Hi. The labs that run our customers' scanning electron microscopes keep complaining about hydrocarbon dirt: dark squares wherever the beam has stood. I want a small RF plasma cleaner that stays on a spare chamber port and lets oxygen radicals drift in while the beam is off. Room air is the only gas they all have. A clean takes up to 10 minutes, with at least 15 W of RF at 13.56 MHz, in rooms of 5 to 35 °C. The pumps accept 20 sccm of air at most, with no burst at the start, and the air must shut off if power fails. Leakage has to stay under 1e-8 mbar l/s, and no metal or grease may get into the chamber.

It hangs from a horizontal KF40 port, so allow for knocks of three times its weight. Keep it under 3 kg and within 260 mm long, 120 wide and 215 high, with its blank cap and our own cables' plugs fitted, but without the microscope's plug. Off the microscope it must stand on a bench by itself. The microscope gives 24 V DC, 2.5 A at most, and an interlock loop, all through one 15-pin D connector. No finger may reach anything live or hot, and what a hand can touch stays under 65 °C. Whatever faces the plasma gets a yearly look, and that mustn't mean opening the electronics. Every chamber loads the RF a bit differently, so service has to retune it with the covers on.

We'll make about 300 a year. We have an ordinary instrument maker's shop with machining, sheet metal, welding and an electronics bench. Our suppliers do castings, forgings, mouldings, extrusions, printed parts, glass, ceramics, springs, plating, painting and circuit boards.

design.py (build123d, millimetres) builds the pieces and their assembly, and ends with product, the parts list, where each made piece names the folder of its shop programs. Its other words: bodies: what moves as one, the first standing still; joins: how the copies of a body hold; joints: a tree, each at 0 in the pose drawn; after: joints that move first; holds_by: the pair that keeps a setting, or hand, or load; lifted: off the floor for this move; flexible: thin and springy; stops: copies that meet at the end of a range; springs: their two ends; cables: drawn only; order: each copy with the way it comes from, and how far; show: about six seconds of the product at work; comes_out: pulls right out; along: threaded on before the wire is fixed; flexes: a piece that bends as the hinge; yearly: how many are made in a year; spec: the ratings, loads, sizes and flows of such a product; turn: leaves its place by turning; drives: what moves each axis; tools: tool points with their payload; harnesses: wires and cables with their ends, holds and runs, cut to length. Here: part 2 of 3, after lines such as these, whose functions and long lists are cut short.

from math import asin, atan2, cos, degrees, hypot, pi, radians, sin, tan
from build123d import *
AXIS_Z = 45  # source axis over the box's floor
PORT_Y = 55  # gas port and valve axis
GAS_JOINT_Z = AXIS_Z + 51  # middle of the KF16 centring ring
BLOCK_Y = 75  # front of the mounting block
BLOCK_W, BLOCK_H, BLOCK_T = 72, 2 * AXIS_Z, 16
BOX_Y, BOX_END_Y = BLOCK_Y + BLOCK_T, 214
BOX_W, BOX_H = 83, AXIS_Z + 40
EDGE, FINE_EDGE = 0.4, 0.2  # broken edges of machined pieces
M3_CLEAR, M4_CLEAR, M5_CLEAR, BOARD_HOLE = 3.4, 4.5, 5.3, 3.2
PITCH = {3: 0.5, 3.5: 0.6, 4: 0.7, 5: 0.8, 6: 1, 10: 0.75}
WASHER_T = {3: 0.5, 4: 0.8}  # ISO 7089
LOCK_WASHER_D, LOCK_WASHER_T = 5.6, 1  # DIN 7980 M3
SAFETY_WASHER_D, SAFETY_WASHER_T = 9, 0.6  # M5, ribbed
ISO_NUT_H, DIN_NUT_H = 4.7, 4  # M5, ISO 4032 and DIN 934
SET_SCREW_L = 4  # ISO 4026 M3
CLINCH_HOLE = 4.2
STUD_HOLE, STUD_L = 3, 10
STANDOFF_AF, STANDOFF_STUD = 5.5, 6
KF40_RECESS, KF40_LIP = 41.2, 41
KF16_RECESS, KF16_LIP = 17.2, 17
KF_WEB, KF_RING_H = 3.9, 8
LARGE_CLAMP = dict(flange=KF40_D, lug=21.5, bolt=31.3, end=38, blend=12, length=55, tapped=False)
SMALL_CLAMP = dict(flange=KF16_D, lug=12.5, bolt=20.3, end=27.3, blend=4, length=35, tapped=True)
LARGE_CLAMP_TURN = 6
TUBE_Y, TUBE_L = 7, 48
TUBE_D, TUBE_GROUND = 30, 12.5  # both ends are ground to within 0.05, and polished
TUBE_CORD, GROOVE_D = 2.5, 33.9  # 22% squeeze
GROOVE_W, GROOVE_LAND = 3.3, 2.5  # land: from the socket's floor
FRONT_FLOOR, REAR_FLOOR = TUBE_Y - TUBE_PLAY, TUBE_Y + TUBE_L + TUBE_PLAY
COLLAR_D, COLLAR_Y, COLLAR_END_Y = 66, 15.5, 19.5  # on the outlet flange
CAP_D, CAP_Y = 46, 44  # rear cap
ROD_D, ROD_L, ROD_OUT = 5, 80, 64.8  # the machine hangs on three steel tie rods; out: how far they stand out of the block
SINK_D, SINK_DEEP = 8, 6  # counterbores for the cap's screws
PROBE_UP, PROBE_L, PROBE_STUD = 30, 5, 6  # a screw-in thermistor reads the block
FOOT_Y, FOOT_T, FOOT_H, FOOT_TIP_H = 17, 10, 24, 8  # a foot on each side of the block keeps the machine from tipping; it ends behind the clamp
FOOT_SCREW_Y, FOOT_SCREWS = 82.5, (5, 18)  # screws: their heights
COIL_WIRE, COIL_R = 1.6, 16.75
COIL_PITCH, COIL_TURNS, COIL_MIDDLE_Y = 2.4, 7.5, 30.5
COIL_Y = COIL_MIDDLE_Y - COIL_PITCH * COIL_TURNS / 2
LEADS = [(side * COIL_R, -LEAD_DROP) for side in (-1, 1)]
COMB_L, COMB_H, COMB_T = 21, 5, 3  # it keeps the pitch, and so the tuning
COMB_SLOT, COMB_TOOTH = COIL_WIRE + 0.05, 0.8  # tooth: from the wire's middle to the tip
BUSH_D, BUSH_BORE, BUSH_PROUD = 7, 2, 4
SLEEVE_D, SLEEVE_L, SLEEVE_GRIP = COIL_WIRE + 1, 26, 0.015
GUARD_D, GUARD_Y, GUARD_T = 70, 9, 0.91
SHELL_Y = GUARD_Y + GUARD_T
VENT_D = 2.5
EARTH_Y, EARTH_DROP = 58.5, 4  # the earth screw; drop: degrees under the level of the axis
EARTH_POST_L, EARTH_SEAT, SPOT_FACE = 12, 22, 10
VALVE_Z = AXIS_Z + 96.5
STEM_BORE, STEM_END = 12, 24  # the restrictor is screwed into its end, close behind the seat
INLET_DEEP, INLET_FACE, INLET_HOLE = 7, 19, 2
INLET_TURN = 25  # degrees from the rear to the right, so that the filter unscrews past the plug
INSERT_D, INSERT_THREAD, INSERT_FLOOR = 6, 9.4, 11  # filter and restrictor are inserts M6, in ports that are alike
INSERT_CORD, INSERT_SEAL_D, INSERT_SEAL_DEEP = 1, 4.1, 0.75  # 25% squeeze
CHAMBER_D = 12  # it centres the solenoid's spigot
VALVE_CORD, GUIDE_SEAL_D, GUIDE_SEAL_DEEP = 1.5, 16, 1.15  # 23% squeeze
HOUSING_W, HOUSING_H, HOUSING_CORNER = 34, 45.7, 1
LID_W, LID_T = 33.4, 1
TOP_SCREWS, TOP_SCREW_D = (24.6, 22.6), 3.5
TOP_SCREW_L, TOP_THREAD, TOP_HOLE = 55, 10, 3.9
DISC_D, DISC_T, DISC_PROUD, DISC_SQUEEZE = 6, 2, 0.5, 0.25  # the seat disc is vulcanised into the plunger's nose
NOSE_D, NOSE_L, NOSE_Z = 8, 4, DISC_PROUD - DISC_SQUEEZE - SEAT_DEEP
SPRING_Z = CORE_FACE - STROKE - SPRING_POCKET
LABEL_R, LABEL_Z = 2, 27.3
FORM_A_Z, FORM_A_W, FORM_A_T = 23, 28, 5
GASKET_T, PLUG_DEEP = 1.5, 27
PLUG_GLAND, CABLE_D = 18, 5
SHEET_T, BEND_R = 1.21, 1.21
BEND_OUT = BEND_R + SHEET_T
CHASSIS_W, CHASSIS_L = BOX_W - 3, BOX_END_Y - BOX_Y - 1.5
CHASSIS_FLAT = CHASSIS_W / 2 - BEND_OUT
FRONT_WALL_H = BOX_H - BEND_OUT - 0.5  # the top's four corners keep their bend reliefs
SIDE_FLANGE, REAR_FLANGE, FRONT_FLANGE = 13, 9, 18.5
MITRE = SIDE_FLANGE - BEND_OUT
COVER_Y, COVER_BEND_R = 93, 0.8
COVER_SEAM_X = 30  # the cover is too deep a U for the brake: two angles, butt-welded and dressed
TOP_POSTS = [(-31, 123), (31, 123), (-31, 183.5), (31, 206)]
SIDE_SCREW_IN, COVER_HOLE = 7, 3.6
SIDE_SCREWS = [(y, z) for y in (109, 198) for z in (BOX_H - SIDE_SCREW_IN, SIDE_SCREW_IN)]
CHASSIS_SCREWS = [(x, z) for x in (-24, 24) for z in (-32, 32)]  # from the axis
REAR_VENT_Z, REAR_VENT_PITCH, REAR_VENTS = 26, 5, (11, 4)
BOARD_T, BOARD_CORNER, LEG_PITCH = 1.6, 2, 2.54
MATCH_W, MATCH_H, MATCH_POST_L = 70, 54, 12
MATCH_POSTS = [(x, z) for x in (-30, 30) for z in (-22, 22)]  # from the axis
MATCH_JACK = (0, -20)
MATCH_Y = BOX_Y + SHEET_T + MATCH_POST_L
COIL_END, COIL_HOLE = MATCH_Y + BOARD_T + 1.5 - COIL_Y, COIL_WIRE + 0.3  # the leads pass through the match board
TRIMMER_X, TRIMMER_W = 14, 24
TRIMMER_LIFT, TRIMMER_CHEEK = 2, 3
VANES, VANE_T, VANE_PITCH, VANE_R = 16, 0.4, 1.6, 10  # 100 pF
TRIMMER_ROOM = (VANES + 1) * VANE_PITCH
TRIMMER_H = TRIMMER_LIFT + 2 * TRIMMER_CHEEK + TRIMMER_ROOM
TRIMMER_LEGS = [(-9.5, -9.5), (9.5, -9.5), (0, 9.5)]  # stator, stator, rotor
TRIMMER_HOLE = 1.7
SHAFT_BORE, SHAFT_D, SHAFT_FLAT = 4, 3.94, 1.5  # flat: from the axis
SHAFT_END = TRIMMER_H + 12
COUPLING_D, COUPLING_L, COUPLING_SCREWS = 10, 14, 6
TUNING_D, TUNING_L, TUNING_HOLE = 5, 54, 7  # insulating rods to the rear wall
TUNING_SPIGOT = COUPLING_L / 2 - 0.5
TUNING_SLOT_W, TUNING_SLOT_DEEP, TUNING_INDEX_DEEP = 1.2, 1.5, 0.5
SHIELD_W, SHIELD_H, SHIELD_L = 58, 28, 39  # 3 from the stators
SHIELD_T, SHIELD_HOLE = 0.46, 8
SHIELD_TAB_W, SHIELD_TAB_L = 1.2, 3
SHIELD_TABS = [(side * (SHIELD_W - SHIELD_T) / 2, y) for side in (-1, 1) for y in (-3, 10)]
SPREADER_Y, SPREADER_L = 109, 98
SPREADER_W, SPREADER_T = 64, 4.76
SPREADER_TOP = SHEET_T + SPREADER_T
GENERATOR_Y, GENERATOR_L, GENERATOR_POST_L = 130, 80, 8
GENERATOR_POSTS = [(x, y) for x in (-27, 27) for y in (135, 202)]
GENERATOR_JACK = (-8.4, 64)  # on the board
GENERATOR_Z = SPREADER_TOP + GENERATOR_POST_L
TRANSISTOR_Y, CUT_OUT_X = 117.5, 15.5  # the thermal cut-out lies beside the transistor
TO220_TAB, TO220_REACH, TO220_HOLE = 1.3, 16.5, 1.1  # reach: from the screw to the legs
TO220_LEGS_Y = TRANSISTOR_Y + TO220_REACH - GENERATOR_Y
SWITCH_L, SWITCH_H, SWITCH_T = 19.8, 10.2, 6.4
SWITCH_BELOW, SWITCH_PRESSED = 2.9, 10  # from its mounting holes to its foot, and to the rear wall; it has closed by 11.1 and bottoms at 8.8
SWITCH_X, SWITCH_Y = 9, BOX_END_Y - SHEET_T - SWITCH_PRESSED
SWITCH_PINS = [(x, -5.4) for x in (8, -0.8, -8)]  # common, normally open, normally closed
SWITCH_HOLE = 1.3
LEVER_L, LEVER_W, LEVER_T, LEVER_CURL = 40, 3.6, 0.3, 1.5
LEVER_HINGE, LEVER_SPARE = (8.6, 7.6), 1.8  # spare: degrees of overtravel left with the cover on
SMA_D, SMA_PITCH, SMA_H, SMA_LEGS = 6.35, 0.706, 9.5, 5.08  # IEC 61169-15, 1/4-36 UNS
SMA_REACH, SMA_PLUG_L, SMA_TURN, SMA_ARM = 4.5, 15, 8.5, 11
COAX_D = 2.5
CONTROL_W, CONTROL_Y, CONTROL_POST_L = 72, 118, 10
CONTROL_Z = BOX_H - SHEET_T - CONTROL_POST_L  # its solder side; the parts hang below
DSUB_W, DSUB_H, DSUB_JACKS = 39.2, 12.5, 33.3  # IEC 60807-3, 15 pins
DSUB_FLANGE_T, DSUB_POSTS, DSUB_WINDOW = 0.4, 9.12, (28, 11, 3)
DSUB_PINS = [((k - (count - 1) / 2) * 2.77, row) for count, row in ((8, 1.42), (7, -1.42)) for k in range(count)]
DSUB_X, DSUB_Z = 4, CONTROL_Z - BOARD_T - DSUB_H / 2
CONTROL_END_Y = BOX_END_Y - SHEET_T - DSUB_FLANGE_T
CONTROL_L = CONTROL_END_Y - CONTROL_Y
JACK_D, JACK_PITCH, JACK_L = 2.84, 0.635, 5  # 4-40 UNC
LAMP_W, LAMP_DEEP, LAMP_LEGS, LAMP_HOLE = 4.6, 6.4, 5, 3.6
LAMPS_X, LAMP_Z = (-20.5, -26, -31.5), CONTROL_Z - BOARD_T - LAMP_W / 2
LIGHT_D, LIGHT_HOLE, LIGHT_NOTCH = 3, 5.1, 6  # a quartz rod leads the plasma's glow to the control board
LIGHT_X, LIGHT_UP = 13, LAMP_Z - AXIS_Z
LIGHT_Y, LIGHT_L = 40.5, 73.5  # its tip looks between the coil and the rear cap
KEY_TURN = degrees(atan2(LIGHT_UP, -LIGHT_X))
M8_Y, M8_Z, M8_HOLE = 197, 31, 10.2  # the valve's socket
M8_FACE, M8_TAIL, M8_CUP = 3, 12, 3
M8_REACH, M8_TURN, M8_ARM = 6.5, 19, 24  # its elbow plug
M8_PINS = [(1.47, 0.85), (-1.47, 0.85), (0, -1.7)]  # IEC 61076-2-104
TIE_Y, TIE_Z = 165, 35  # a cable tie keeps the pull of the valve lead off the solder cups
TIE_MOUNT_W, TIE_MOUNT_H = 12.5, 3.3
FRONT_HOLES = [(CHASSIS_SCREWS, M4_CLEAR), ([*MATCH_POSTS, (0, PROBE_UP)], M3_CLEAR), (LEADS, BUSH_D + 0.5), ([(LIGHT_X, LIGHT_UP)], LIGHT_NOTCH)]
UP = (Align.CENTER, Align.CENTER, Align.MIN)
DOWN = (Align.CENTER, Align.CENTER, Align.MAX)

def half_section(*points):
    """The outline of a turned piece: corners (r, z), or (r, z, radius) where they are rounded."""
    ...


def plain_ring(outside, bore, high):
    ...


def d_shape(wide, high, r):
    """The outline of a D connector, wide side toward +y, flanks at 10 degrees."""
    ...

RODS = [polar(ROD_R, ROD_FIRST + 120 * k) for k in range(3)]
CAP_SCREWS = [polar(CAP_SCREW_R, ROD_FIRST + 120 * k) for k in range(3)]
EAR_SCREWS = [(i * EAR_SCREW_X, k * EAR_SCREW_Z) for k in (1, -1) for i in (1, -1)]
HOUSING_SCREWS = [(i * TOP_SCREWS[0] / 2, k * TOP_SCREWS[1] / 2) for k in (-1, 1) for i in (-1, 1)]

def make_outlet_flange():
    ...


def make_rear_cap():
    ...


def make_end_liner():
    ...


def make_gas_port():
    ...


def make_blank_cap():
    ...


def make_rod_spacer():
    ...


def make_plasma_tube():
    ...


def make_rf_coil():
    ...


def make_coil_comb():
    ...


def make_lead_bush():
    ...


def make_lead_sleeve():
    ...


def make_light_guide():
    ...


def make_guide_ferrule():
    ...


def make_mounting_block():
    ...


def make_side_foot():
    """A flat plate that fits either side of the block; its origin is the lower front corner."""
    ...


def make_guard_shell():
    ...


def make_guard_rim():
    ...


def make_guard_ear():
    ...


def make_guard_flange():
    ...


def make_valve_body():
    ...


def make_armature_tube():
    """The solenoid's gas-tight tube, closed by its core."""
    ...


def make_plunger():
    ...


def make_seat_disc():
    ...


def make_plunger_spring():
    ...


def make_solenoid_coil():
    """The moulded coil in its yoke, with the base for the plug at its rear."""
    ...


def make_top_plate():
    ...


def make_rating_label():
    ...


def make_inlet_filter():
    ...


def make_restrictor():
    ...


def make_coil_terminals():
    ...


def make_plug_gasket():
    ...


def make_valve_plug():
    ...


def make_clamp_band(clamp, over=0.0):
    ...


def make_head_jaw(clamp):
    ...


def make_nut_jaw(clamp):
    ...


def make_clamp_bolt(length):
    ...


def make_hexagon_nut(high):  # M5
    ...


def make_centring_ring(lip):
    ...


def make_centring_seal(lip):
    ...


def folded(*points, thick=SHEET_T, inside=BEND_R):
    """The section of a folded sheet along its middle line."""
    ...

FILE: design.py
def side_flanges(top):
    """The two flanges that carry the cover, along the box's top or its floor, mitred in front, with their holes for clinch nuts."""
    z, root, tip = [BOX_H - high if top else high for high in (SHEET_T / 2, BEND_OUT, SIDE_FLANGE)]
    start, side = BEND_OUT if top else BEND_OUT + SHEET_T, (CHASSIS_W - SHEET_T) / 2
    with BuildPart() as flanges:
        for way in (-1, 1):
            section = folded((way * (CHASSIS_FLAT - 1), z), (way * side, z), (way * side, tip))
            extrude(Plane.XZ.offset(-start) * section, amount=CHASSIS_L - BEND_OUT - start, dir=(0, 1, 0))
        with BuildSketch(Plane.YZ):
            Polygon((start, root), (start + MITRE, tip), (start, tip), align=None)
        extrude(amount=BOX_W, both=True, mode=Mode.SUBTRACT)
        with BuildSketch(Plane.YZ):
            with Locations(*[(y - BOX_Y, z) for y, z in SIDE_SCREWS]):
                Circle(CLINCH_HOLE / 2)
        extrude(amount=BOX_W, both=True, mode=Mode.SUBTRACT)
    return flanges.part


def corner_flanges():
    """The front wall's two flanges, which close the corners behind the cover's edges."""
    mid, side = SHEET_T / 2, (CHASSIS_W - SHEET_T) / 2
    with BuildPart() as flanges:
        extrude(folded((-side, SIDE_FLANGE), (-side, mid), (side, mid), (side, SIDE_FLANGE)), amount=FRONT_WALL_H, dir=(0, 0, 1))
        with BuildSketch(Plane.YZ):  # mitres
            Polygon((0, 0), (BEND_OUT, 0), (BEND_OUT, BEND_OUT), (SIDE_FLANGE, SIDE_FLANGE),
                    (SIDE_FLANGE, FRONT_WALL_H - MITRE), (BEND_OUT, FRONT_WALL_H), (0, FRONT_WALL_H), align=None)
        extrude(amount=BOX_W, both=True, mode=Mode.INTERSECT)
    return flanges.part


def make_chassis():
    """Top and front wall; its origin is the middle of the front wall's lower outer edge."""
    mid, rear, top = SHEET_T / 2, CHASSIS_L - SHEET_T / 2, BOX_H - SHEET_T / 2
    flanges, corners = side_flanges(top=True), corner_flanges()
    with BuildPart() as chassis:
        extrude(Plane.YZ * folded((mid, 0), (mid, top), (rear, top), (rear, BOX_H - REAR_FLANGE)), amount=CHASSIS_FLAT, both=True)
        add(flanges)
        add(corners)
        with BuildSketch(Plane.XZ):
            for places, d in FRONT_HOLES:
                with Locations(*[(x, AXIS_Z + z) for x, z in places]):
                    Circle(d / 2)
        extrude(amount=-SHEET_T, mode=Mode.SUBTRACT)
        with Locations(*[(x, y - BOX_Y, BOX_H) for x, y in TOP_POSTS]):
            Hole(M3_CLEAR / 2, SHEET_T)
    return chassis.part


def make_floor_pan():
    """The floor; its front flange leads the transistor's heat to the mounting block. It shares the chassis's origin."""
    mid, front, rear = SHEET_T / 2, 1.5 * SHEET_T, CHASSIS_L - SHEET_T / 2
    flanges = side_flanges(top=False)
    with BuildPart() as pan:
        extrude(Plane.YZ * folded((rear, REAR_FLANGE), (rear, mid), (front, mid), (front, FRONT_FLANGE)), amount=CHASSIS_FLAT, both=True)
        add(flanges)
        with BuildSketch(Plane.XZ):
            with Locations(*[(x, AXIS_Z + z) for x, z in CHASSIS_SCREWS if z < 0]):
                Circle(M4_CLEAR / 2)
        extrude(amount=-2 * SHEET_T, mode=Mode.SUBTRACT)
        with Locations(*[(x, y - BOX_Y, SHEET_T) for x, y in GENERATOR_POSTS]):  # for flush studs
            Hole(STUD_HOLE / 2, SHEET_T)
    return pan.part


def cover_wall(way):
    """The left (-1) or right (1) wall with its part of the rear wall; the origin is the middle of the rear wall's lower outer edge."""
    side, rear = way * (BOX_W - SHEET_T) / 2, -SHEET_T / 2
    with BuildPart() as wall:
        extrude(folded((side, COVER_Y - BOX_END_Y), (side, rear), (COVER_SEAM_X, rear), inside=COVER_BEND_R), amount=BOX_H, dir=(0, 0, 1))
        with BuildSketch(Plane.YZ):
            with Locations(*[(y - BOX_END_Y, z) for y, z in SIDE_SCREWS]):
                Circle(COVER_HOLE / 2)
        extrude(amount=way * BOX_W, mode=Mode.SUBTRACT)
    return wall.part


def make_cover_side():
    return cover_wall(1)


def make_cover():
    wall, window = cover_wall(-1), d_shape(*DSUB_WINDOW)
    with BuildPart() as cover:
        add(wall)
        with BuildSketch(Plane.YZ):  # valve socket
            with Locations((M8_Y - BOX_END_Y, M8_Z)):
                Circle(M8_HOLE / 2)
        extrude(amount=-BOX_W, mode=Mode.SUBTRACT)
        with BuildSketch(Plane.XZ):  # D connector, lamps, tuning holes and vents
            with Locations((DSUB_X, DSUB_Z)):
                add(window, rotation=180)
                with GridLocations(DSUB_JACKS, 0, 2, 1):
                    Circle(BOARD_HOLE / 2)
            with Locations(*[(x, LAMP_Z) for x in LAMPS_X]):
                Circle(LAMP_HOLE / 2)
            with Locations((-TRIMMER_X, AXIS_Z), (TRIMMER_X, AXIS_Z)):
                Circle(TUNING_HOLE / 2)
            with Locations((0, REAR_VENT_Z)):
                with GridLocations(REAR_VENT_PITCH, REAR_VENT_PITCH, *REAR_VENTS):
                    Circle(VENT_D / 2)
        extrude(amount=SHEET_T, mode=Mode.SUBTRACT)
    return cover.part


# ---- Electronics
def make_heat_spreader():
    with BuildPart() as spreader:
        with BuildSketch():
            RectangleRounded(SPREADER_W, SPREADER_L, 3, align=(Align.CENTER, Align.MIN))
            with Locations(*[(x, y - SPREADER_Y) for x, y in GENERATOR_POSTS]):
                Circle(M3_CLEAR / 2, mode=Mode.SUBTRACT)
            with Locations(*[(x, TRANSISTOR_Y - SPREADER_Y) for x in (0, CUT_OUT_X)]):  # M3
                Circle(1.5, mode=Mode.SUBTRACT)
        extrude(amount=SPREADER_T)
    return spreader.part


def make_match_shield():
    """An earthed hood between the trimmers and the control board; it stands on the match board by four soldered tabs."""
    side, top, rear = (SHIELD_W - SHIELD_T) / 2, (SHIELD_H - SHIELD_T) / 2, SHIELD_L - SHIELD_T / 2
    low, bend, sheet = -SHIELD_H / 2, 2 * SHIELD_T, dict(thick=SHIELD_T, inside=SHIELD_T)
    with BuildPart() as shield:
        extrude(folded((-side, low), (-side, top), (side, top), (side, low), **sheet), amount=SHIELD_L - bend, dir=(0, 0, 1))
        extrude(Plane.YZ * folded((top, 0), (top, rear), (low, rear), **sheet), amount=SHIELD_W / 2 - bend, both=True)
        with Locations(*SHIELD_TABS):
            Box(SHIELD_T, SHIELD_TAB_W, SHIELD_TAB_L, align=DOWN)
        with Locations(*[(way * TRIMMER_X, 0, SHIELD_L) for way in (-1, 1)]):
            Hole(SHIELD_HOLE / 2)
    return shield.part


def shaft_flat(long):
    """What is cut from a shaft for its set screw, from z = 0 downward."""
    with BuildPart() as flat:
        with Locations((0, SHAFT_FLAT, 0)):
            Box(SHAFT_BORE, SHAFT_BORE, long, align=(Align.CENTER, Align.MIN, Align.MAX))
    return flat.part


def make_rod_coupling():
    with BuildPart() as coupling:
        Cylinder(COUPLING_D / 2, COUPLING_L)
        chamfer(coupling.edges().filter_by(GeomType.CIRCLE), EDGE)
        Hole(SHAFT_BORE / 2)
        with BuildSketch(Plane.XZ):  # M3
            with GridLocations(0, COUPLING_SCREWS, 1, 2):
                Circle(1.5)
        extrude(amount=-COUPLING_D, mode=Mode.SUBTRACT)
    return coupling.part


def make_tuning_rod():
    r, spigot, flat = TUNING_D / 2, SHAFT_D / 2, shaft_flat(TUNING_SPIGOT)
    with BuildPart() as rod:
        revolve(half_section((0, -TUNING_SPIGOT), (spigot - EDGE, -TUNING_SPIGOT), (spigot, EDGE - TUNING_SPIGOT), (spigot, 0),
                             (r, 0), (r, TUNING_L - EDGE), (r - EDGE, TUNING_L), (0, TUNING_L)), Axis.Z)
        with Locations((0, 0, -EDGE)):
            add(flat, mode=Mode.SUBTRACT)
        with Locations((0, 0, TUNING_L)):  # for a screwdriver
            Box(TUNING_D, TUNING_SLOT_W, TUNING_SLOT_DEEP, align=DOWN, mode=Mode.SUBTRACT)
            Box(TUNING_SLOT_W, r, TUNING_INDEX_DEEP, align=(Align.CENTER, Align.MIN, Align.MAX), mode=Mode.SUBTRACT)  # the index points up at half capacitance
    return rod.part


def sma_holes():
    with BuildSketch() as holes:
        Circle(0.75)
        with GridLocations(SMA_LEGS, SMA_LEGS, 2, 2):
            Circle(0.85)
    return holes.sketch


def make_generator_board():
    jack_holes = sma_holes()
    with BuildPart() as board:
        with BuildSketch():
            RectangleRounded(SPREADER_W, GENERATOR_L, BOARD_CORNER, align=(Align.CENTER, Align.MIN))
            with Locations(*[(x, y - GENERATOR_Y) for x, y in GENERATOR_POSTS]):
                Circle(BOARD_HOLE / 2, mode=Mode.SUBTRACT)
            for x, legs in ((0, 3), (CUT_OUT_X, 2)):
                with Locations((x, TO220_LEGS_Y)):
                    with GridLocations(2 * LEG_PITCH / (legs - 1), 0, legs, 1):
                        Circle(TO220_HOLE / 2, mode=Mode.SUBTRACT)
            with Locations((SWITCH_X, SWITCH_Y - GENERATOR_Y)):
                with Locations(*SWITCH_PINS):
                    Circle(SWITCH_HOLE / 2, mode=Mode.SUBTRACT)
            with Locations(GENERATOR_JACK):
                add(jack_holes, mode=Mode.SUBTRACT)
        extrude(amount=BOARD_T)
    return board.part


def make_match_board():
    jack_holes = sma_holes()
    with BuildPart() as board:
        with BuildSketch():
            RectangleRounded(MATCH_W, MATCH_H, BOARD_CORNER)
            with Locations(*MATCH_POSTS):
                Circle(BOARD_HOLE / 2, mode=Mode.SUBTRACT)
            with Locations((-LIGHT_X, LIGHT_UP + LIGHT_NOTCH / 2)):
                SlotCenterToCenter(LIGHT_NOTCH, LIGHT_NOTCH, rotation=90, mode=Mode.SUBTRACT)
            with Locations(*LEADS):
                Circle(COIL_HOLE / 2, mode=Mode.SUBTRACT)
            with GridLocations(2 * TRIMMER_X, 0, 2, 1):
                with Locations(*TRIMMER_LEGS):
                    Circle(TRIMMER_HOLE / 2, mode=Mode.SUBTRACT)
            with Locations(*SHIELD_TABS):
                Circle(TRIMMER_HOLE / 2, mode=Mode.SUBTRACT)
            with Locations(MATCH_JACK):
                add(jack_holes, mode=Mode.SUBTRACT)
        extrude(amount=BOARD_T)
    return board.part


def make_control_board():
    """It hangs with its parts downward; its origin is the middle of the rear edge, and its +y points forward."""
    with BuildPart() as board:
        with BuildSketch():
            RectangleRounded(CONTROL_W, CONTROL_L, BOARD_CORNER, align=(Align.CENTER, Align.MIN))
            with Locations(*[(x, CONTROL_END_Y - y) for x, y in TOP_POSTS]):
                Circle(BOARD_HOLE / 2, mode=Mode.SUBTRACT)
            with Locations((DSUB_X, DSUB_POSTS)):
                with GridLocations(DSUB_JACKS, 0, 2, 1):
                    Circle(BOARD_HOLE / 2, mode=Mode.SUBTRACT)
                with Locations(*DSUB_PINS):
                    Circle(0.5, mode=Mode.SUBTRACT)
            with Locations(*[(x, LAMP_LEGS) for x in LAMPS_X], (LIGHT_X, CONTROL_L - LAMP_LEGS)):
                with GridLocations(LEG_PITCH, 0, 2, 1):
                    Circle(0.45, mode=Mode.SUBTRACT)
        extrude(amount=BOARD_T)
    return board.part


# ---- Bought electrical parts
def make_to220(legs):
    """The case of the RF transistor and of the thermal cut-out; its origin is under the screw."""
    with BuildPart() as case:
        with Locations((0, -2.8, 0)):
            Box(10, 15.4, TO220_TAB, align=(Align.CENTER, Align.MIN, Align.MIN))
        Hole(1.85)
        with Locations((0, 3.6, 0)):
            Box(10, 9, 4.5, align=(Align.CENTER, Align.MIN, Align.MIN))
        with Locations((0, TO220_REACH + 0.25, 2.4)):  # the legs are bent up into the board
            with GridLocations(2 * LEG_PITCH / (legs - 1), 0, legs, 1):
                Box(0.8, 6, 0.5, align=(Align.CENTER, Align.MAX, Align.MIN))
                Box(0.8, 0.5, GENERATOR_POST_L, align=(Align.CENTER, Align.MAX, Align.MIN))
    return case.part


def make_cover_switch():
    with BuildPart() as switch:
        with Locations((0, -SWITCH_BELOW, 0)):
            Box(SWITCH_L, SWITCH_H, SWITCH_T, align=(Align.CENTER, Align.MIN, Align.MIN))
        chamfer(switch.edges().filter_by(Axis.Z), EDGE)
        with GridLocations(9.5, 0, 2, 1):
            Hole(1.2)
        with Locations((*LEVER_HINGE, SWITCH_T / 2)):
            Cylinder(0.62, LEVER_W + 0.2, mode=Mode.SUBTRACT)
        with Locations(*[(x, y, SWITCH_T / 2) for x, y in SWITCH_PINS]):  # the pins are bent down into the board
            Box(0.5, 3, 0.9, align=(Align.CENTER, Align.MIN, Align.MAX))
            Box(0.5, 0.9, SWITCH_T, align=DOWN)
    return switch.part


def make_switch_lever():
    slope = degrees(asin((SWITCH_PRESSED - LEVER_HINGE[1] - LEVER_CURL) / LEVER_L))
    with BuildPart() as lever:
        with BuildSketch(Location((*LEVER_HINGE, SWITCH_T / 2), (0, 0, -slope))):
            Circle(0.6)
            Rectangle(LEVER_L, LEVER_T, align=(Align.MAX, Align.CENTER))
            with Locations((-LEVER_L, 0)):
                Circle(LEVER_CURL)
                Circle(LEVER_CURL - LEVER_T, mode=Mode.SUBTRACT)
            with Locations((-LEVER_L, -LEVER_T / 2)):
                Rectangle(3 * LEVER_CURL, LEVER_CURL, align=(Align.CENTER, Align.MAX), mode=Mode.SUBTRACT)
        extrude(amount=LEVER_W / 2, both=True)
    return lever.part


def make_source_probe():
    with BuildPart() as probe:
        revolve(half_section(*shank(3, PROBE_STUD), (0, 0)), Axis.Z)
        with BuildSketch():
            RegularPolygon(STANDOFF_AF / 2, 6, major_radius=False)
        extrude(amount=PROBE_L)
    return probe.part


def make_rf_jack():
    r = SMA_D / 2
    with BuildPart() as jack:
        revolve(half_section((0, 0), (2.7, 0), (2.7, 3), (r, 3.5), (r, SMA_H - 1.2), (2.7, SMA_H - 0.7), (2.7, SMA_H), (2.3, SMA_H),
                             (2.3, SMA_H - 1.9), (0.46, SMA_H - 1.9), (0.46, SMA_H - 4.6), (0, SMA_H - 4.6)), Axis.Z)
        Box(SMA_D, SMA_D, 1.7, align=UP)
        with BuildSketch():
            Circle(0.635)
            with GridLocations(SMA_LEGS, SMA_LEGS, 2, 2):
                Rectangle(1, 1)
        extrude(amount=-3)
    return jack.part


def make_rf_plug(elbow=False):
    """Its origin is the middle of the jack's mouth."""
    tail = Plane((0, -SMA_ARM, SMA_TURN), z_dir=(0, -1, 0)) if elbow else Plane.XY.offset(SMA_PLUG_L)
    with BuildPart() as plug:
        with BuildSketch(Plane.XY.offset(-SMA_REACH)):
            RegularPolygon(4, 6, major_radius=False)
        extrude(amount=8)
        Cylinder(SMA_D / 2, SMA_REACH, align=DOWN, mode=Mode.SUBTRACT)
        Cylinder(0.45, SMA_REACH, align=DOWN)
        Cylinder(3, SMA_TURN, align=UP)
        if elbow:
            with Locations((0, 0, SMA_TURN)):
                Box(7, 7, 7)
        with Locations(tail):  # crimp sleeve
            Cylinder(2, 8, align=DOWN)
            Hole(COAX_D / 2 + 0.05, 6)
    return plug.part


def make_trimmer_cheeks():
    with BuildPart() as cheeks:
        with BuildSketch(Plane.XY.offset(TRIMMER_LIFT), Plane.XY.offset(TRIMMER_LIFT + TRIMMER_CHEEK + TRIMMER_ROOM)):
            RectangleRounded(TRIMMER_W, TRIMMER_W, 2)
            Circle(SHAFT_BORE / 2, mode=Mode.SUBTRACT)
            with Locations(*TRIMMER_LEGS[:2]):
                Circle(1.25, mode=Mode.SUBTRACT)
        extrude(amount=TRIMMER_CHEEK)
    return cheeks.part


def make_trimmer_stator():
    first = TRIMMER_LIFT + TRIMMER_CHEEK + 1
    with BuildPart() as stator:
        with BuildSketch(*[Plane.XY.offset(first + k * VANE_PITCH) for k in range(VANES)]):
            Rectangle(TRIMMER_W - 1, (TRIMMER_W - 1) / 2, align=(Align.CENTER, Align.MAX))
            Circle(3.5, mode=Mode.SUBTRACT)
        extrude(amount=VANE_T)
        with Locations(*TRIMMER_LEGS[:2]):
            Cylinder(1.25, TRIMMER_H, align=UP)
        with Locations(*TRIMMER_LEGS):
            Cylinder(1.75, TRIMMER_LIFT, align=UP)
            Cylinder(0.75, BOARD_T + 1.5, align=DOWN)
    return stator.part


def make_trimmer_rotor():
    inside, flat = TRIMMER_LIFT + TRIMMER_CHEEK, shaft_flat(TUNING_SPIGOT)
    with BuildPart() as rotor:
        with BuildSketch(*[Plane.XY.offset(inside + 1 + (k + 0.5) * VANE_PITCH) for k in range(VANES)]):
            Circle(VANE_R)
            Rectangle(VANE_R, 2 * VANE_R, align=(Align.MIN, Align.CENTER), mode=Mode.INTERSECT)
        extrude(amount=VANE_T)
        with Locations((0, 0, TRIMMER_LIFT)):
            Cylinder(SHAFT_D / 2, SHAFT_END - TRIMMER_LIFT, align=UP)
        with Locations((0, 0, inside)):
            Cylinder(2.75, TRIMMER_ROOM, align=UP)
        with Locations((0, 0, SHAFT_END)):
            add(flat, mode=Mode.SUBTRACT)
    return rotor.part


def make_d_connector():
    """Its origin lies on the board's edge, at the height of the shell's middle; it mates toward +z, and the board lies at -y."""
    shell, mouth = d_shape(26.8, 9.2, 2.6), d_shape(25.8, 8.3, 2.2)
    on_board = Plane((0, -DSUB_H / 2, -DSUB_POSTS), x_dir=(-1, 0, 0), z_dir=(0, -1, 0))
    with BuildPart() as connector:
        with Locations((0, 0, DSUB_FLANGE_T)):
            Box(DSUB_W, DSUB_H, 12.5, align=DOWN)
            with GridLocations(DSUB_JACKS, 0, 2, 1):
                Hole(JACK_D / 2, JACK_L + 1)
        extrude(shell, amount=6.4)
        extrude(Plane.XY.offset(DSUB_FLANGE_T) * mouth, amount=6, mode=Mode.SUBTRACT)
        with Locations(*DSUB_PINS):
            Cylinder(0.5, 5.5, align=UP)
        with BuildSketch(on_board):
            with Locations(*DSUB_PINS):
                Circle(0.35)
            with GridLocations(DSUB_JACKS, 0, 2, 1):
                Circle(1.5)
        extrude(amount=3)
    return connector.part


def make_jack_screw():
    with BuildPart() as screw:
        with BuildSketch():
            RegularPolygon(2.5, 6, major_radius=False, rotation=30)
        extrude(amount=JACK_L)
        Cylinder(JACK_D / 2, JACK_L, align=DOWN)
        with Locations((0, 0, JACK_L)):
            Hole(JACK_D / 2, JACK_L - 1)
    return screw.part


def make_status_lamp():
    with BuildPart() as lamp:
        Cylinder(1.45, 3, align=UP)
        fillet(lamp.faces().sort_by(Axis.Z)[-1].edges(), 1.3)
        Box(LAMP_W, LAMP_W, LAMP_DEEP, align=DOWN)
        with BuildSketch(Plane((0, -LAMP_W / 2, -LAMP_LEGS), x_dir=(1, 0, 0), z_dir=(0, -1, 0))):
            with GridLocations(LEG_PITCH, 0, 2, 1):
                Rectangle(0.5, 0.5)
        extrude(amount=3)
    return lamp.part


def make_valve_socket():
    with BuildPart() as shell:
        revolve(half_section((4, -M8_TAIL), (5, -M8_TAIL), (5, 0), (6.5, 0), (6.5, M8_FACE - EDGE), (6.5 - EDGE, M8_FACE), (4, M8_FACE)), Axis.Z)
    return shell.part


def make_socket_insert():
    with BuildPart() as insert:
        revolve(half_section((0, -M8_TAIL), (4, -M8_TAIL), (4, M8_FACE - 7), (2.7, M8_FACE - 7), (2.7, M8_FACE - 0.5), (0, M8_FACE - 0.5)), Axis.Z)
        with Locations(*[(x, y, -M8_TAIL) for x, y in M8_PINS]):  # solder cups
            Cylinder(0.7, M8_CUP, align=DOWN)
        with Locations(*[(x, y, M8_FACE) for x, y in M8_PINS]):
            Hole(0.52, 7)
    return insert.part


def make_socket_nut():
    with BuildPart() as nut:
        with BuildSketch():
            RegularPolygon(6, 6, major_radius=False)
            Circle(5, mode=Mode.SUBTRACT)
        extrude(amount=2.5)
    return nut.part


def make_tie_mount():
    base, bridge = 1.2, 0.9
    with BuildPart() as mount:
        with BuildSketch():
            RectangleRounded(TIE_MOUNT_W, TIE_MOUNT_W, 1)
        extrude(amount=base)
        Box(6, 4, TIE_MOUNT_H, align=UP)
        with Locations((0, 0, base)):  # for a tie 2.5 wide
            Box(3.2, TIE_MOUNT_W, TIE_MOUNT_H - base - bridge, align=UP, mode=Mode.SUBTRACT)
    return mount.part


def make_cable_plug():
    r, arm = 6.25, Plane((0, 0, M8_TURN), x_dir=(0, 1, 0), z_dir=(1, 0, 0))
    with BuildPart() as plug:
        revolve(half_section((2.8, 0.4), (3.25, 0.4), (3.25, 11.1), (r, 11.1), (r, M8_TURN + r), (0, M8_TURN + r), (0, 7), (2.8, 7)), Axis.Z)
        fillet(plug.faces().sort_by(Axis.Z)[-1].edges(), 0.6)
        with BuildSketch(arm):
            Circle(r - 0.8)
        extrude(amount=M8_ARM)
        chamfer(plug.faces().sort_by(Axis.X)[-1].edges(), 1.5)
        with BuildSketch(arm.offset(M8_ARM)):
            Circle(CABLE_D / 2)
        extrude(amount=-12, mode=Mode.SUBTRACT)
        with Locations(*[(x, y, 1.5) for x, y in M8_PINS]):
            Cylinder(0.5, 6, align=UP)
    return plug.part


def make_plug_ring():
    with BuildPart() as ring:
        Cylinder(4, M8_REACH, align=UP)
        with BuildSketch(Plane.XY.offset(M8_REACH)):
            Circle(5)
            with PolarLocations(5, 24):
                Rectangle(0.7, 0.7, mode=Mode.SUBTRACT)
        extrude(amount=4.5)
        Hole(3.35)
    return ring.part


# ---- Standard parts
def shank(d, length):
    """The outline of a screw's shank, from the middle of its tip to under the head."""
    return [(0, -length), (0.38 * d, -length), (d / 2, 0.12 * d - length), (d / 2, 0)]


def make_cap_screw(d, length):  # ISO 4762
    head, key = {3: (5.5, 2.5), 4: (7, 3)}[d]
    with BuildPart() as screw:
        revolve(half_section(*shank(d, length), (head / 2, 0), (head / 2, 0.9 * d), (head / 2 - 0.1 * d, d), (0, d)), Axis.Z)
        with BuildSketch(Plane.XY.offset(d)):
            RegularPolygon(key / 2, 6, major_radius=False)
        extrude(amount=-0.55 * d, mode=Mode.SUBTRACT)
    return screw.part


def make_hexagon_screw(length):  # ISO 4017 M3
    flats, high = 5.5, 2
    with BuildPart() as screw:
        revolve(half_section(*shank(3, length), (0.6 * flats, 0), (0.6 * flats, high - 0.35), (0.48 * flats, high), (0, high)), Axis.Z)
        with BuildSketch():
            RegularPolygon(flats / 2, 6, major_radius=False)
        extrude(amount=length, both=True, mode=Mode.INTERSECT)
    return screw.part


def make_button_screw(length):  # ISO 7380 M5
    head, high = 9.5, 2.75
    with BuildPart() as screw:
        with BuildSketch(Plane.XZ):
            with BuildLine():
                Polyline((1.9, high), (0, high), *shank(5, length), (head / 2, 0), (head / 2, 0.4))
                RadiusArc((head / 2, 0.4), (1.9, high), -5)
            make_face()
        revolve(axis=Axis.Z)
        with BuildSketch(Plane.XY.offset(high)):
            RegularPolygon(1.5, 6, major_radius=False)
        extrude(amount=-2, mode=Mode.SUBTRACT)
    return screw.part


def make_pan_screw(d, length):  # ISO 14583, six-lobe socket
    head, high, lobes = {3: (5.6, 2.4, 2.8), 3.5: (7, 2.6, 3.3)}[d]
    with BuildPart() as screw:
        with BuildSketch(Plane.XZ):
            with BuildLine():
                Polyline((d / 2, high), (0, high), *shank(d, length), (head / 2, 0), (head / 2, high / 2))
                TangentArc((head / 2, high / 2), (d / 2, high), tangent=(-0.3, 1))
            make_face()
        revolve(axis=Axis.Z)
        with BuildSketch(Plane.XY.offset(high)):
            Circle(lobes / 2)
            with PolarLocations(0.54 * lobes, 6):
                Circle(0.18 * lobes, mode=Mode.SUBTRACT)
        extrude(amount=-high / 2, mode=Mode.SUBTRACT)
    return screw.part


def make_set_screw():  # ISO 4026 M3
    with BuildPart() as screw:
        revolve(half_section(*shank(3, SET_SCREW_L), (0, 0)), Axis.Z)
        with BuildSketch():
            RegularPolygon(0.75, 6, major_radius=False)
        extrude(amount=-SET_SCREW_L / 2, mode=Mode.SUBTRACT)
    return screw.part


def make_tie_rod():  # DIN 976-1 form B
    with BuildPart() as rod:
        Cylinder(ROD_D / 2, ROD_L, align=UP)
        chamfer(rod.edges().filter_by(GeomType.CIRCLE), 0.12 * ROD_D)
    return rod.part


def make_safety_washer():  # pressed flat from its free height of 0.9
    return plain_ring(SAFETY_WASHER_D, M5_CLEAR, SAFETY_WASHER_T)


def make_washer(d):  # ISO 7089
    return plain_ring(*{3: (7, 3.2), 4: (9, 4.3)}[d], WASHER_T[d])


def make_lock_washer():  # DIN 7980 M3, pressed flat from its free height of 2
    ring = plain_ring(LOCK_WASHER_D, LOCK_WASHER_D - 2 * LOCK_WASHER_T, LOCK_WASHER_T)
    with BuildPart() as washer:
        add(ring)
        with Locations(Location((LOCK_WASHER_D / 2, 0, LOCK_WASHER_T / 2), (30, 0, 0))):
            Box(LOCK_WASHER_D / 2, 0.2, 4 * LOCK_WASHER_T, mode=Mode.SUBTRACT)
    return washer.part


def make_standoff(length, stud=0):  # M3
    with BuildPart() as standoff:
        Cylinder(0.59 * STANDOFF_AF, length, align=UP)
        chamfer(standoff.edges().filter_by(GeomType.CIRCLE), 0.08 * STANDOFF_AF)
        with BuildSketch():
            RegularPolygon(STANDOFF_AF / 2, 6, major_radius=False, rotation=30)
        extrude(amount=length, mode=Mode.INTERSECT)
        with Locations((0, 0, length)):
            Hole(1.5, stud or length)
        if stud:
            revolve(half_section((0, -stud), (1.2, -stud), (1.5, 0.3 - stud), (1.5, -0.75), (1.175, -0.75), (1.175, 0), (0, 0)), Axis.Z)
    return standoff.part


def make_clinch_nut():
    with BuildPart() as nut:
        revolve(half_section((1.5, -0.9), (CLINCH_HOLE / 2, -0.9), (CLINCH_HOLE / 2, 0), (3.15, 0), (3.15, 1.5), (1.5, 1.5)), Axis.Z)
    return nut.part


def make_clinch_stud():
    with BuildPart() as stud:
        Cylinder(1.5, STUD_L, align=UP)
        chamfer(stud.faces().sort_by(Axis.Z)[-1].edges(), 0.35)
    return stud.part


def make_o_ring(bore, cord):
    with BuildPart() as ring:
        Torus((bore + cord) / 2, cord / 2)
    return ring.part


# ---- Places
def aft(y, x=0, up=0):
    """On the source axis, or beside and above it: the piece's z points to the rear, its y upward."""
    return Plane((x, y, AXIS_Z + up), x_dir=(-1, 0, 0), z_dir=(0, 1, 0)).location


def fore(y, x=0, up=0):
    """The same, with the piece's z pointing to the front."""
    return Plane((x, y, AXIS_Z + up), x_dir=(1, 0, 0), z_dir=(0, -1, 0)).location


def across(x, y, z, way):
    """The piece's z points to the left (-1) or to the right (1), its y upward."""
    return Plane((x, y, z), x_dir=(0, way, 0), z_dir=(way, 0, 0)).location


def on_valve(z, x=0, y=0):
    return Pos(x, PORT_Y + y, VALVE_Z + z)

def behind_valve(y, z, x=0):
    return aft(PORT_Y + y, x, VALVE_Z + z - AXIS_Z)


def spot(place, x=0, y=0, z=0):
    return [round(v, 3) for v in (place * Pos(x, y, z)).position]


OUTLET_JOINT = fore(-KF_WEB / 2) * Rot(0, 0, LARGE_CLAMP_TURN)
GAS_JOINT = Pos(0, PORT_Y, GAS_JOINT_Z) * Rot(0, 0, 180)
LARGE_BOLT = OUTLET_JOINT * Pos(LARGE_CLAMP["bolt"], LARGE_CLAMP["lug"], 0) * Rot(-90, 0, 0)
SMALL_BOLT = GAS_JOINT * Pos(SMALL_CLAMP["bolt"], SMALL_CLAMP["lug"], 0) * Rot(-90, 0, 0)
INLET = on_valve(-INLET_DEEP) * Rot(0, 0, -INLET_TURN) * Rot(-90, 0, 0) * Pos(0, 0, INLET_FACE)
RESTRICTOR_PORT = on_valve(-STEM_END) * Rot(180, 0, 0)
EARTH_SCREW = aft(EARTH_Y) * Rot(0, 0, -EARTH_DROP) * Rot(0, 90, 0)
SOURCE_PROBE = aft(BOX_Y + SHEET_T, 0, PROBE_UP)
COIL_SOCKET = behind_valve(HOUSING_W / 2, FORM_A_Z)
VALVE_PLUG = COIL_SOCKET * Pos(0, 0, FORM_A_T + GASKET_T)
VALVE_SOCKET = across(-BOX_W / 2, M8_Y, M8_Z, -1)
SOLDER_CUPS = VALVE_SOCKET * Pos(0, 0, -M8_TAIL - M8_CUP)
TIE_MOUNT = across(SHEET_T - BOX_W / 2, TIE_Y, TIE_Z, 1)
CABLE_PLUG = VALVE_SOCKET * Pos(0, 0, M8_FACE - M8_REACH)
RF_JACKS = [Pos(0, GENERATOR_Y, GENERATOR_Z) * Pos(*GENERATOR_JACK, BOARD_T), aft(MATCH_Y) * Pos(*MATCH_JACK, BOARD_T)]
TRIMMERS = [aft(MATCH_Y + BOARD_T, way * TRIMMER_X) for way in (-1, 1)]
COUPLINGS = [place * Pos(0, 0, SHAFT_END) for place in TRIMMERS]
SET_SCREWS = [place * Location((0, SHAFT_FLAT + SET_SCREW_L, way * COUPLING_SCREWS / 2), (-90, 0, 0)) for place in COUPLINGS for way in (-1, 1)]
TAB_SEATS = [Pos(x, TRANSISTOR_Y, SPREADER_TOP + TO220_TAB) for x in (0, CUT_OUT_X)]
COVER_SWITCH = Pos(SWITCH_X, SWITCH_Y, GENERATOR_Z + BOARD_T)
CHASSIS_SEATS = [aft(BOX_Y + SHEET_T * (2 if z < 0 else 1), x, z) for x, z in CHASSIS_SCREWS]
LAMP_SEATS = [Location((x, CONTROL_END_Y, LAMP_Z), (-90, 0, 0)) for x in LAMPS_X]
TOP_SEATS = [Pos(x, y, BOX_H) for x, y in TOP_POSTS]
SIDE_SEATS = [across(way * BOX_W / 2, y, z, way) for way in (-1, 1) for y, z in SIDE_SCREWS]
GUARD_SEATS = [*[fore(BLOCK_Y - GUARD_T, x, z) for x, z in EAR_SCREWS], EARTH_SCREW * Pos(0, 0, GUARD_D / 2)]

if __name__ == "__main__":
    tie_rod, spacer, safety_washer, flange_nut = make_tie_rod(), make_rod_spacer(), make_safety_washer(), make_hexagon_nut(DIN_NUT_H)
    liner, bush, sleeve, ear = make_end_liner(), make_lead_bush(), make_lead_sleeve(), make_guard_ear()
    tube_seal, insert_seal, jack_screw = make_o_ring(TUBE_D, TUBE_CORD), make_o_ring(INLET_HOLE, INSERT_CORD), make_jack_screw()
    cheeks, stator, rotor = make_trimmer_cheeks(), make_trimmer_stator(), make_trimmer_rotor()
    coupling, tuning_rod, set_screw = make_rod_coupling(), make_tuning_rod(), make_set_screw()
    pan_m3x6, pan_m3x8, solenoid_screw = make_pan_screw(3, 6), make_pan_screw(3, 8), make_pan_screw(TOP_SCREW_D, TOP_SCREW_L)
    washer_m3, washer_m4, lock_washer = make_washer(3), make_washer(4), make_lock_washer()
    cap_m3x5, cap_m3x6, hexagon_m3x5 = make_cap_screw(3, 5), make_cap_screw(3, 6), make_hexagon_screw(5)
    cap_m4x10, cap_m4x16 = make_cap_screw(4, 10), make_cap_screw(4, 16)
    side_foot, cap_m3x16 = make_side_foot(), make_cap_screw(3, 16)
    match_post, control_post, generator_post = make_standoff(MATCH_POST_L, STANDOFF_STUD), make_standoff(CONTROL_POST_L), make_standoff(GENERATOR_POST_L)
    clinch_nut, clinch_stud, rf_jack = make_clinch_nut(), make_clinch_stud(), make_rf_jack()
    assembly = Compound(children=[
        aft(BLOCK_Y) * make_mounting_block(),  # Mounting block-1
        *[across(x, FOOT_Y, 0, 1) * side_foot for x in (-BLOCK_W / 2 - FOOT_T, BLOCK_W / 2)],  # Side foot
        *[across(way * (BLOCK_W / 2 + FOOT_T), FOOT_SCREW_Y, z, way) * cap_m3x16 for way in (-1, 1) for z in FOOT_SCREWS],  # Foot screw
        aft(CAP_Y) * make_rear_cap(),  # Rear cap-1
        Location((0, PORT_Y, GAS_JOINT_Z - KF_WEB / 2), (180, 0, 0)) * make_gas_port(),  # Gas port-1
        aft(0) * make_outlet_flange(),  # Outlet flange-1
        *[aft(BLOCK_Y - ROD_OUT, x, z) * tie_rod for x, z in RODS],  # Tie rod
        *[aft(COLLAR_END_Y, x, z) * spacer for x, z in RODS],  # Rod spacer
        *[fore(COLLAR_Y, x, z) * safety_washer for x, z in RODS],  # Flange washer
        *[fore(COLLAR_Y - SAFETY_WASHER_T, x, z) * flange_nut for x, z in RODS],  # Flange nut
        *[aft(BOX_Y - SINK_DEEP, x, z) * cap_m4x16 for x, z in CAP_SCREWS],  # Source screw
        aft(TUBE_Y) * make_plasma_tube(),  # Plasma tube-1
        *[place * liner for place in (aft(FRONT_FLOOR), fore(REAR_FLOOR))],  # End liner
        *[place * Pos(0, 0, GROOVE_LAND + GROOVE_W / 2) * tube_seal for place in (aft(FRONT_FLOOR), fore(REAR_FLOOR))],  # Tube O-ring
        aft(COIL_Y) * make_rf_coil(),  # RF coil-1
        across(-COMB_T / 2, COIL_MIDDLE_Y, AXIS_Z + COIL_R - COMB_TOOTH + COMB_H / 2, 1) * make_coil_comb(),  # Coil comb-1
        *[aft(BLOCK_Y, x, z) * bush for x, z in LEADS],  # Lead bush
        *[aft(BLOCK_Y - BUSH_PROUD - SLEEVE_L, x, z) * sleeve for x, z in LEADS],  # Lead sleeve
        Plane((LIGHT_X, LIGHT_Y, LAMP_Z), x_dir=(0, 1, 0), z_dir=(LIGHT_X, 0, LIGHT_UP)).location * make_light_guide(),  # Light guide-1
        aft(BLOCK_Y, LIGHT_X, LIGHT_UP) * Rot(0, 0, KEY_TURN) * make_guide_ferrule(),  # Guide ferrule-1
        SOURCE_PROBE * make_source_probe(),  # Source probe-1
        aft(SHELL_Y) * make_guard_shell(),  # Guard shell-1
        aft(GUARD_Y) * make_guard_rim(),  # Guard rim-1
        fore(BLOCK_Y - GUARD_T / 2) * make_guard_flange(),  # Guard flange-1
        *[aft(BLOCK_Y - GUARD_T / 2) * Rot(turn, 0, 0) * ear for turn in (0, 180)],  # Guard ear
        EARTH_SCREW * Pos(0, 0, EARTH_SEAT) * make_standoff(EARTH_POST_L, STANDOFF_STUD),  # Earth post-1
        *[seat * washer_m3 for seat in GUARD_SEATS],  # Guard washer
        *[seat * Pos(0, 0, WASHER_T[3]) * pan_m3x6 for seat in GUARD_SEATS[:-1]],  # Guard screw
        GUARD_SEATS[-1] * Pos(0, 0, WASHER_T[3]) * lock_washer,  # Earth lock washer-1
        GUARD_SEATS[-1] * Pos(0, 0, WASHER_T[3] + LOCK_WASHER_T) * pan_m3x8,  # Earth screw-1
        OUTLET_JOINT * make_centring_ring(KF40_LIP),  # Outlet centring ring-1
        OUTLET_JOINT * make_centring_seal(KF40_LIP),  # Outlet seal-1
        fore(-KF_WEB) * make_blank_cap(),  # Blank cap-1
        OUTLET_JOINT * make_head_jaw(LARGE_CLAMP),  # Large clamp head jaw-1
        OUTLET_JOINT * make_nut_jaw(LARGE_CLAMP),  # Large clamp nut jaw-1
        OUTLET_JOINT * make_clamp_band(LARGE_CLAMP),  # Large clamp band-1
        LARGE_BOLT * make_clamp_bolt(LARGE_CLAMP["length"]),  # Large clamp bolt-1
        LARGE_BOLT * Location((0, 0, -2 * LARGE_CLAMP["lug"]), (180, 0, 0)) * make_hexagon_nut(ISO_NUT_H),  # Large clamp nut-1
        GAS_JOINT * make_centring_ring(KF16_LIP),  # Gas centring ring-1
        GAS_JOINT * make_centring_seal(KF16_LIP),  # Gas seal-1
        GAS_JOINT * make_head_jaw(SMALL_CLAMP),  # Small clamp head jaw-1
        GAS_JOINT * make_nut_jaw(SMALL_CLAMP),  # Small clamp nut jaw-1
        GAS_JOINT * make_clamp_band(SMALL_CLAMP),  # Small clamp band-1
        SMALL_BOLT * make_button_screw(SMALL_CLAMP["length"]),  # Small clamp bolt-1
        on_valve(0) * make_valve_body(),  # Valve body-1
        INLET * Pos(0, 0, -INSERT_FLOOR - INSERT_SEAL_DEEP / 2) * insert_seal,  # Filter O-ring-1
        INLET * Pos(0, 0, -INSERT_FLOOR) * make_inlet_filter(),  # Inlet filter-1
        RESTRICTOR_PORT * Pos(0, 0, -INSERT_FLOOR - INSERT_SEAL_DEEP / 2) * insert_seal,  # Restrictor O-ring-1
        RESTRICTOR_PORT * Pos(0, 0, -INSERT_FLOOR) * make_restrictor(),  # Restrictor-1
        on_valve(NOSE_Z) * make_plunger(),  # Plunger-1
        on_valve(NOSE_Z - DISC_PROUD) * make_seat_disc(),  # Seat disc-1
        on_valve(SPRING_Z) * make_plunger_spring(),  # Plunger spring-1
        on_valve(-GUIDE_SEAL_DEEP / 2) * make_o_ring(CHAMBER_D, VALVE_CORD),  # Guide O-ring-1
        on_valve(0) * make_armature_tube(),  # Armature tube-1
        on_valve(0) * make_solenoid_coil(),  # Solenoid coil-1
        on_valve(HOUSING_H) * make_top_plate(),  # Top plate-1
        *[on_valve(HOUSING_H + LID_T, x, y) * solenoid_screw for x, y in HOUSING_SCREWS],  # Solenoid screw
        fore(PORT_Y - HOUSING_W / 2, 0, VALVE_Z + LABEL_Z - AXIS_Z) * make_rating_label(),  # Rating label-1
        COIL_SOCKET * make_coil_terminals(),  # Coil terminals-1
        COIL_SOCKET * Pos(0, 0, FORM_A_T) * make_plug_gasket(),  # Plug gasket-1
        VALVE_PLUG * make_valve_plug(),  # Valve plug-1
        VALVE_PLUG * Pos(0, 0, PLUG_DEEP) * make_pan_screw(3, 33),  # Plug screw-1
        Pos(0, BOX_Y, 0) * make_chassis(),  # Chassis-1
        Pos(0, BOX_Y, 0) * make_floor_pan(),  # Floor pan-1
        *[across(way * (CHASSIS_W / 2 - SHEET_T), y, z, -way) * clinch_nut for way in (-1, 1) for y, z in SIDE_SCREWS],  # Clinch nut
        *[Pos(x, y, 0) * clinch_stud for x, y in GENERATOR_POSTS],  # Clinch stud
        *[seat * washer_m4 for seat in CHASSIS_SEATS],  # Chassis washer
        *[seat * Pos(0, 0, WASHER_T[4]) * cap_m4x10 for seat in CHASSIS_SEATS],  # Chassis screw
        Pos(0, SPREADER_Y, SHEET_T) * make_heat_spreader(),  # Heat spreader-1
        Pos(0, TRANSISTOR_Y, SPREADER_TOP) * make_to220(3),  # RF transistor-1
        Pos(CUT_OUT_X, TRANSISTOR_Y, SPREADER_TOP) * make_to220(2),  # Thermal cut-out-1
        *[seat * lock_washer for seat in TAB_SEATS],  # Tab lock washer
        *[seat * Pos(0, 0, LOCK_WASHER_T) * cap_m3x6 for seat in TAB_SEATS],  # Tab screw
        *[Pos(x, y, SPREADER_TOP) * generator_post for x, y in GENERATOR_POSTS],  # Generator standoff
        Pos(0, GENERATOR_Y, GENERATOR_Z) * make_generator_board(),  # Generator board-1
        *[Pos(x, y, GENERATOR_Z + BOARD_T) * hexagon_m3x5 for x, y in GENERATOR_POSTS],  # Generator screw
        COVER_SWITCH * make_cover_switch(),  # Cover switch-1
        COVER_SWITCH * make_switch_lever(),  # Switch lever-1
        *[aft(BOX_Y + SHEET_T, x, z) * match_post for x, z in MATCH_POSTS],  # Match standoff
        aft(MATCH_Y) * make_match_board(),  # Match board-1
        *[aft(MATCH_Y + BOARD_T, x, z) * cap_m3x5 for x, z in MATCH_POSTS],  # Match screw
        *[place * rf_jack for place in RF_JACKS],  # RF jack
        RF_JACKS[0] * Pos(0, 0, SMA_H) * make_rf_plug(elbow=True),  # RF elbow plug-1
        RF_JACKS[1] * Pos(0, 0, SMA_H) * make_rf_plug(),  # RF plug-1
        *[place * cheeks for place in TRIMMERS],  # Trimmer cheeks
        *[place * stator for place in TRIMMERS],  # Trimmer stator
        *[place * rotor for place in TRIMMERS],  # Trimmer rotor
        aft(MATCH_Y + BOARD_T) * make_match_shield(),  # Match shield-1
        *[place * coupling for place in COUPLINGS],  # Rod coupling
        *[place * Pos(0, 0, COUPLING_L / 2) * tuning_rod for place in COUPLINGS],  # Tuning rod
        *[place * set_screw for place in SET_SCREWS],  # Coupling screw
        Location((0, CONTROL_END_Y, CONTROL_Z), (180, 0, 0)) * make_control_board(),  # Control board-1
        *[Pos(x, y, CONTROL_Z) * control_post for x, y in TOP_POSTS],  # Control standoff
        *[Location((x, y, CONTROL_Z - BOARD_T), (180, 0, 0)) * cap_m3x5 for x, y in TOP_POSTS],  # Control screw
        Location((DSUB_X, CONTROL_END_Y, DSUB_Z), (-90, 0, 0)) * make_d_connector(),  # D connector-1
        LAMP_SEATS[0] * make_status_lamp(),  # Power lamp-1
        LAMP_SEATS[1] * make_status_lamp(),  # Plasma lamp-1
        LAMP_SEATS[2] * make_status_lamp(),  # Fault lamp-1
        Location((LIGHT_X, CONTROL_Y, LAMP_Z), (90, 0, 180)) * make_status_lamp(),  # Plasma sensor-1
        *[seat * washer_m3 for seat in TOP_SEATS],  # Top washer
        *[seat * Pos(0, 0, WASHER_T[3]) * lock_washer for seat in TOP_SEATS],  # Lock washer
        *[seat * Pos(0, 0, WASHER_T[3] + LOCK_WASHER_T) * pan_m3x8 for seat in TOP_SEATS],  # Top screw
        Pos(0, BOX_END_Y, 0) * make_cover(),  # Cover-1
        Pos(0, BOX_END_Y, 0) * make_cover_side(),  # Cover side-1
        *[seat * washer_m3 for seat in SIDE_SEATS],  # Cover washer
        *[seat * Pos(0, 0, WASHER_T[3]) * pan_m3x6 for seat in SIDE_SEATS],  # Cover screw
        *[Location((DSUB_X + way * DSUB_JACKS / 2, BOX_END_Y, DSUB_Z), (-90, 0, 0)) * jack_screw for way in (-1, 1)],  # Jack screw
        VALVE_SOCKET * make_valve_socket(),  # Valve socket-1
        VALVE_SOCKET * make_socket_insert(),  # Socket insert-1
        across(SHEET_T - BOX_W / 2, M8_Y, M8_Z, 1) * make_socket_nut(),  # Socket nut-1
        TIE_MOUNT * make_tie_mount(),  # Tie mount-1
        CABLE_PLUG * make_cable_plug(),  # Cable plug-1
        CABLE_PLUG * make_plug_ring(),  # Plug ring-1
    ])


# ---- The product
def copies(name, last, first=1):
    return [f"{name}-{k}" for k in range(first, last + 1)]


def made(folder, material, finish):
    return {"folder": folder, "material": material, "finish": finish}


def bought(name, material, finish, grams, *threads):
    return {"bought": name, "material": material, "finish": finish, "grams": grams, **({"threads": list(threads)} if threads else {})}


def standard(name):
    return {"bought": name, "material": "stainless steel 304", "finish": "stainless"}


def thread(male, d, z0, z1, x=0, y=0, pitch=None):
    return {"male": male, "d": d, "pitch": pitch or PITCH[d], "from": [x, y, z0], "to": [x, y, z1]}
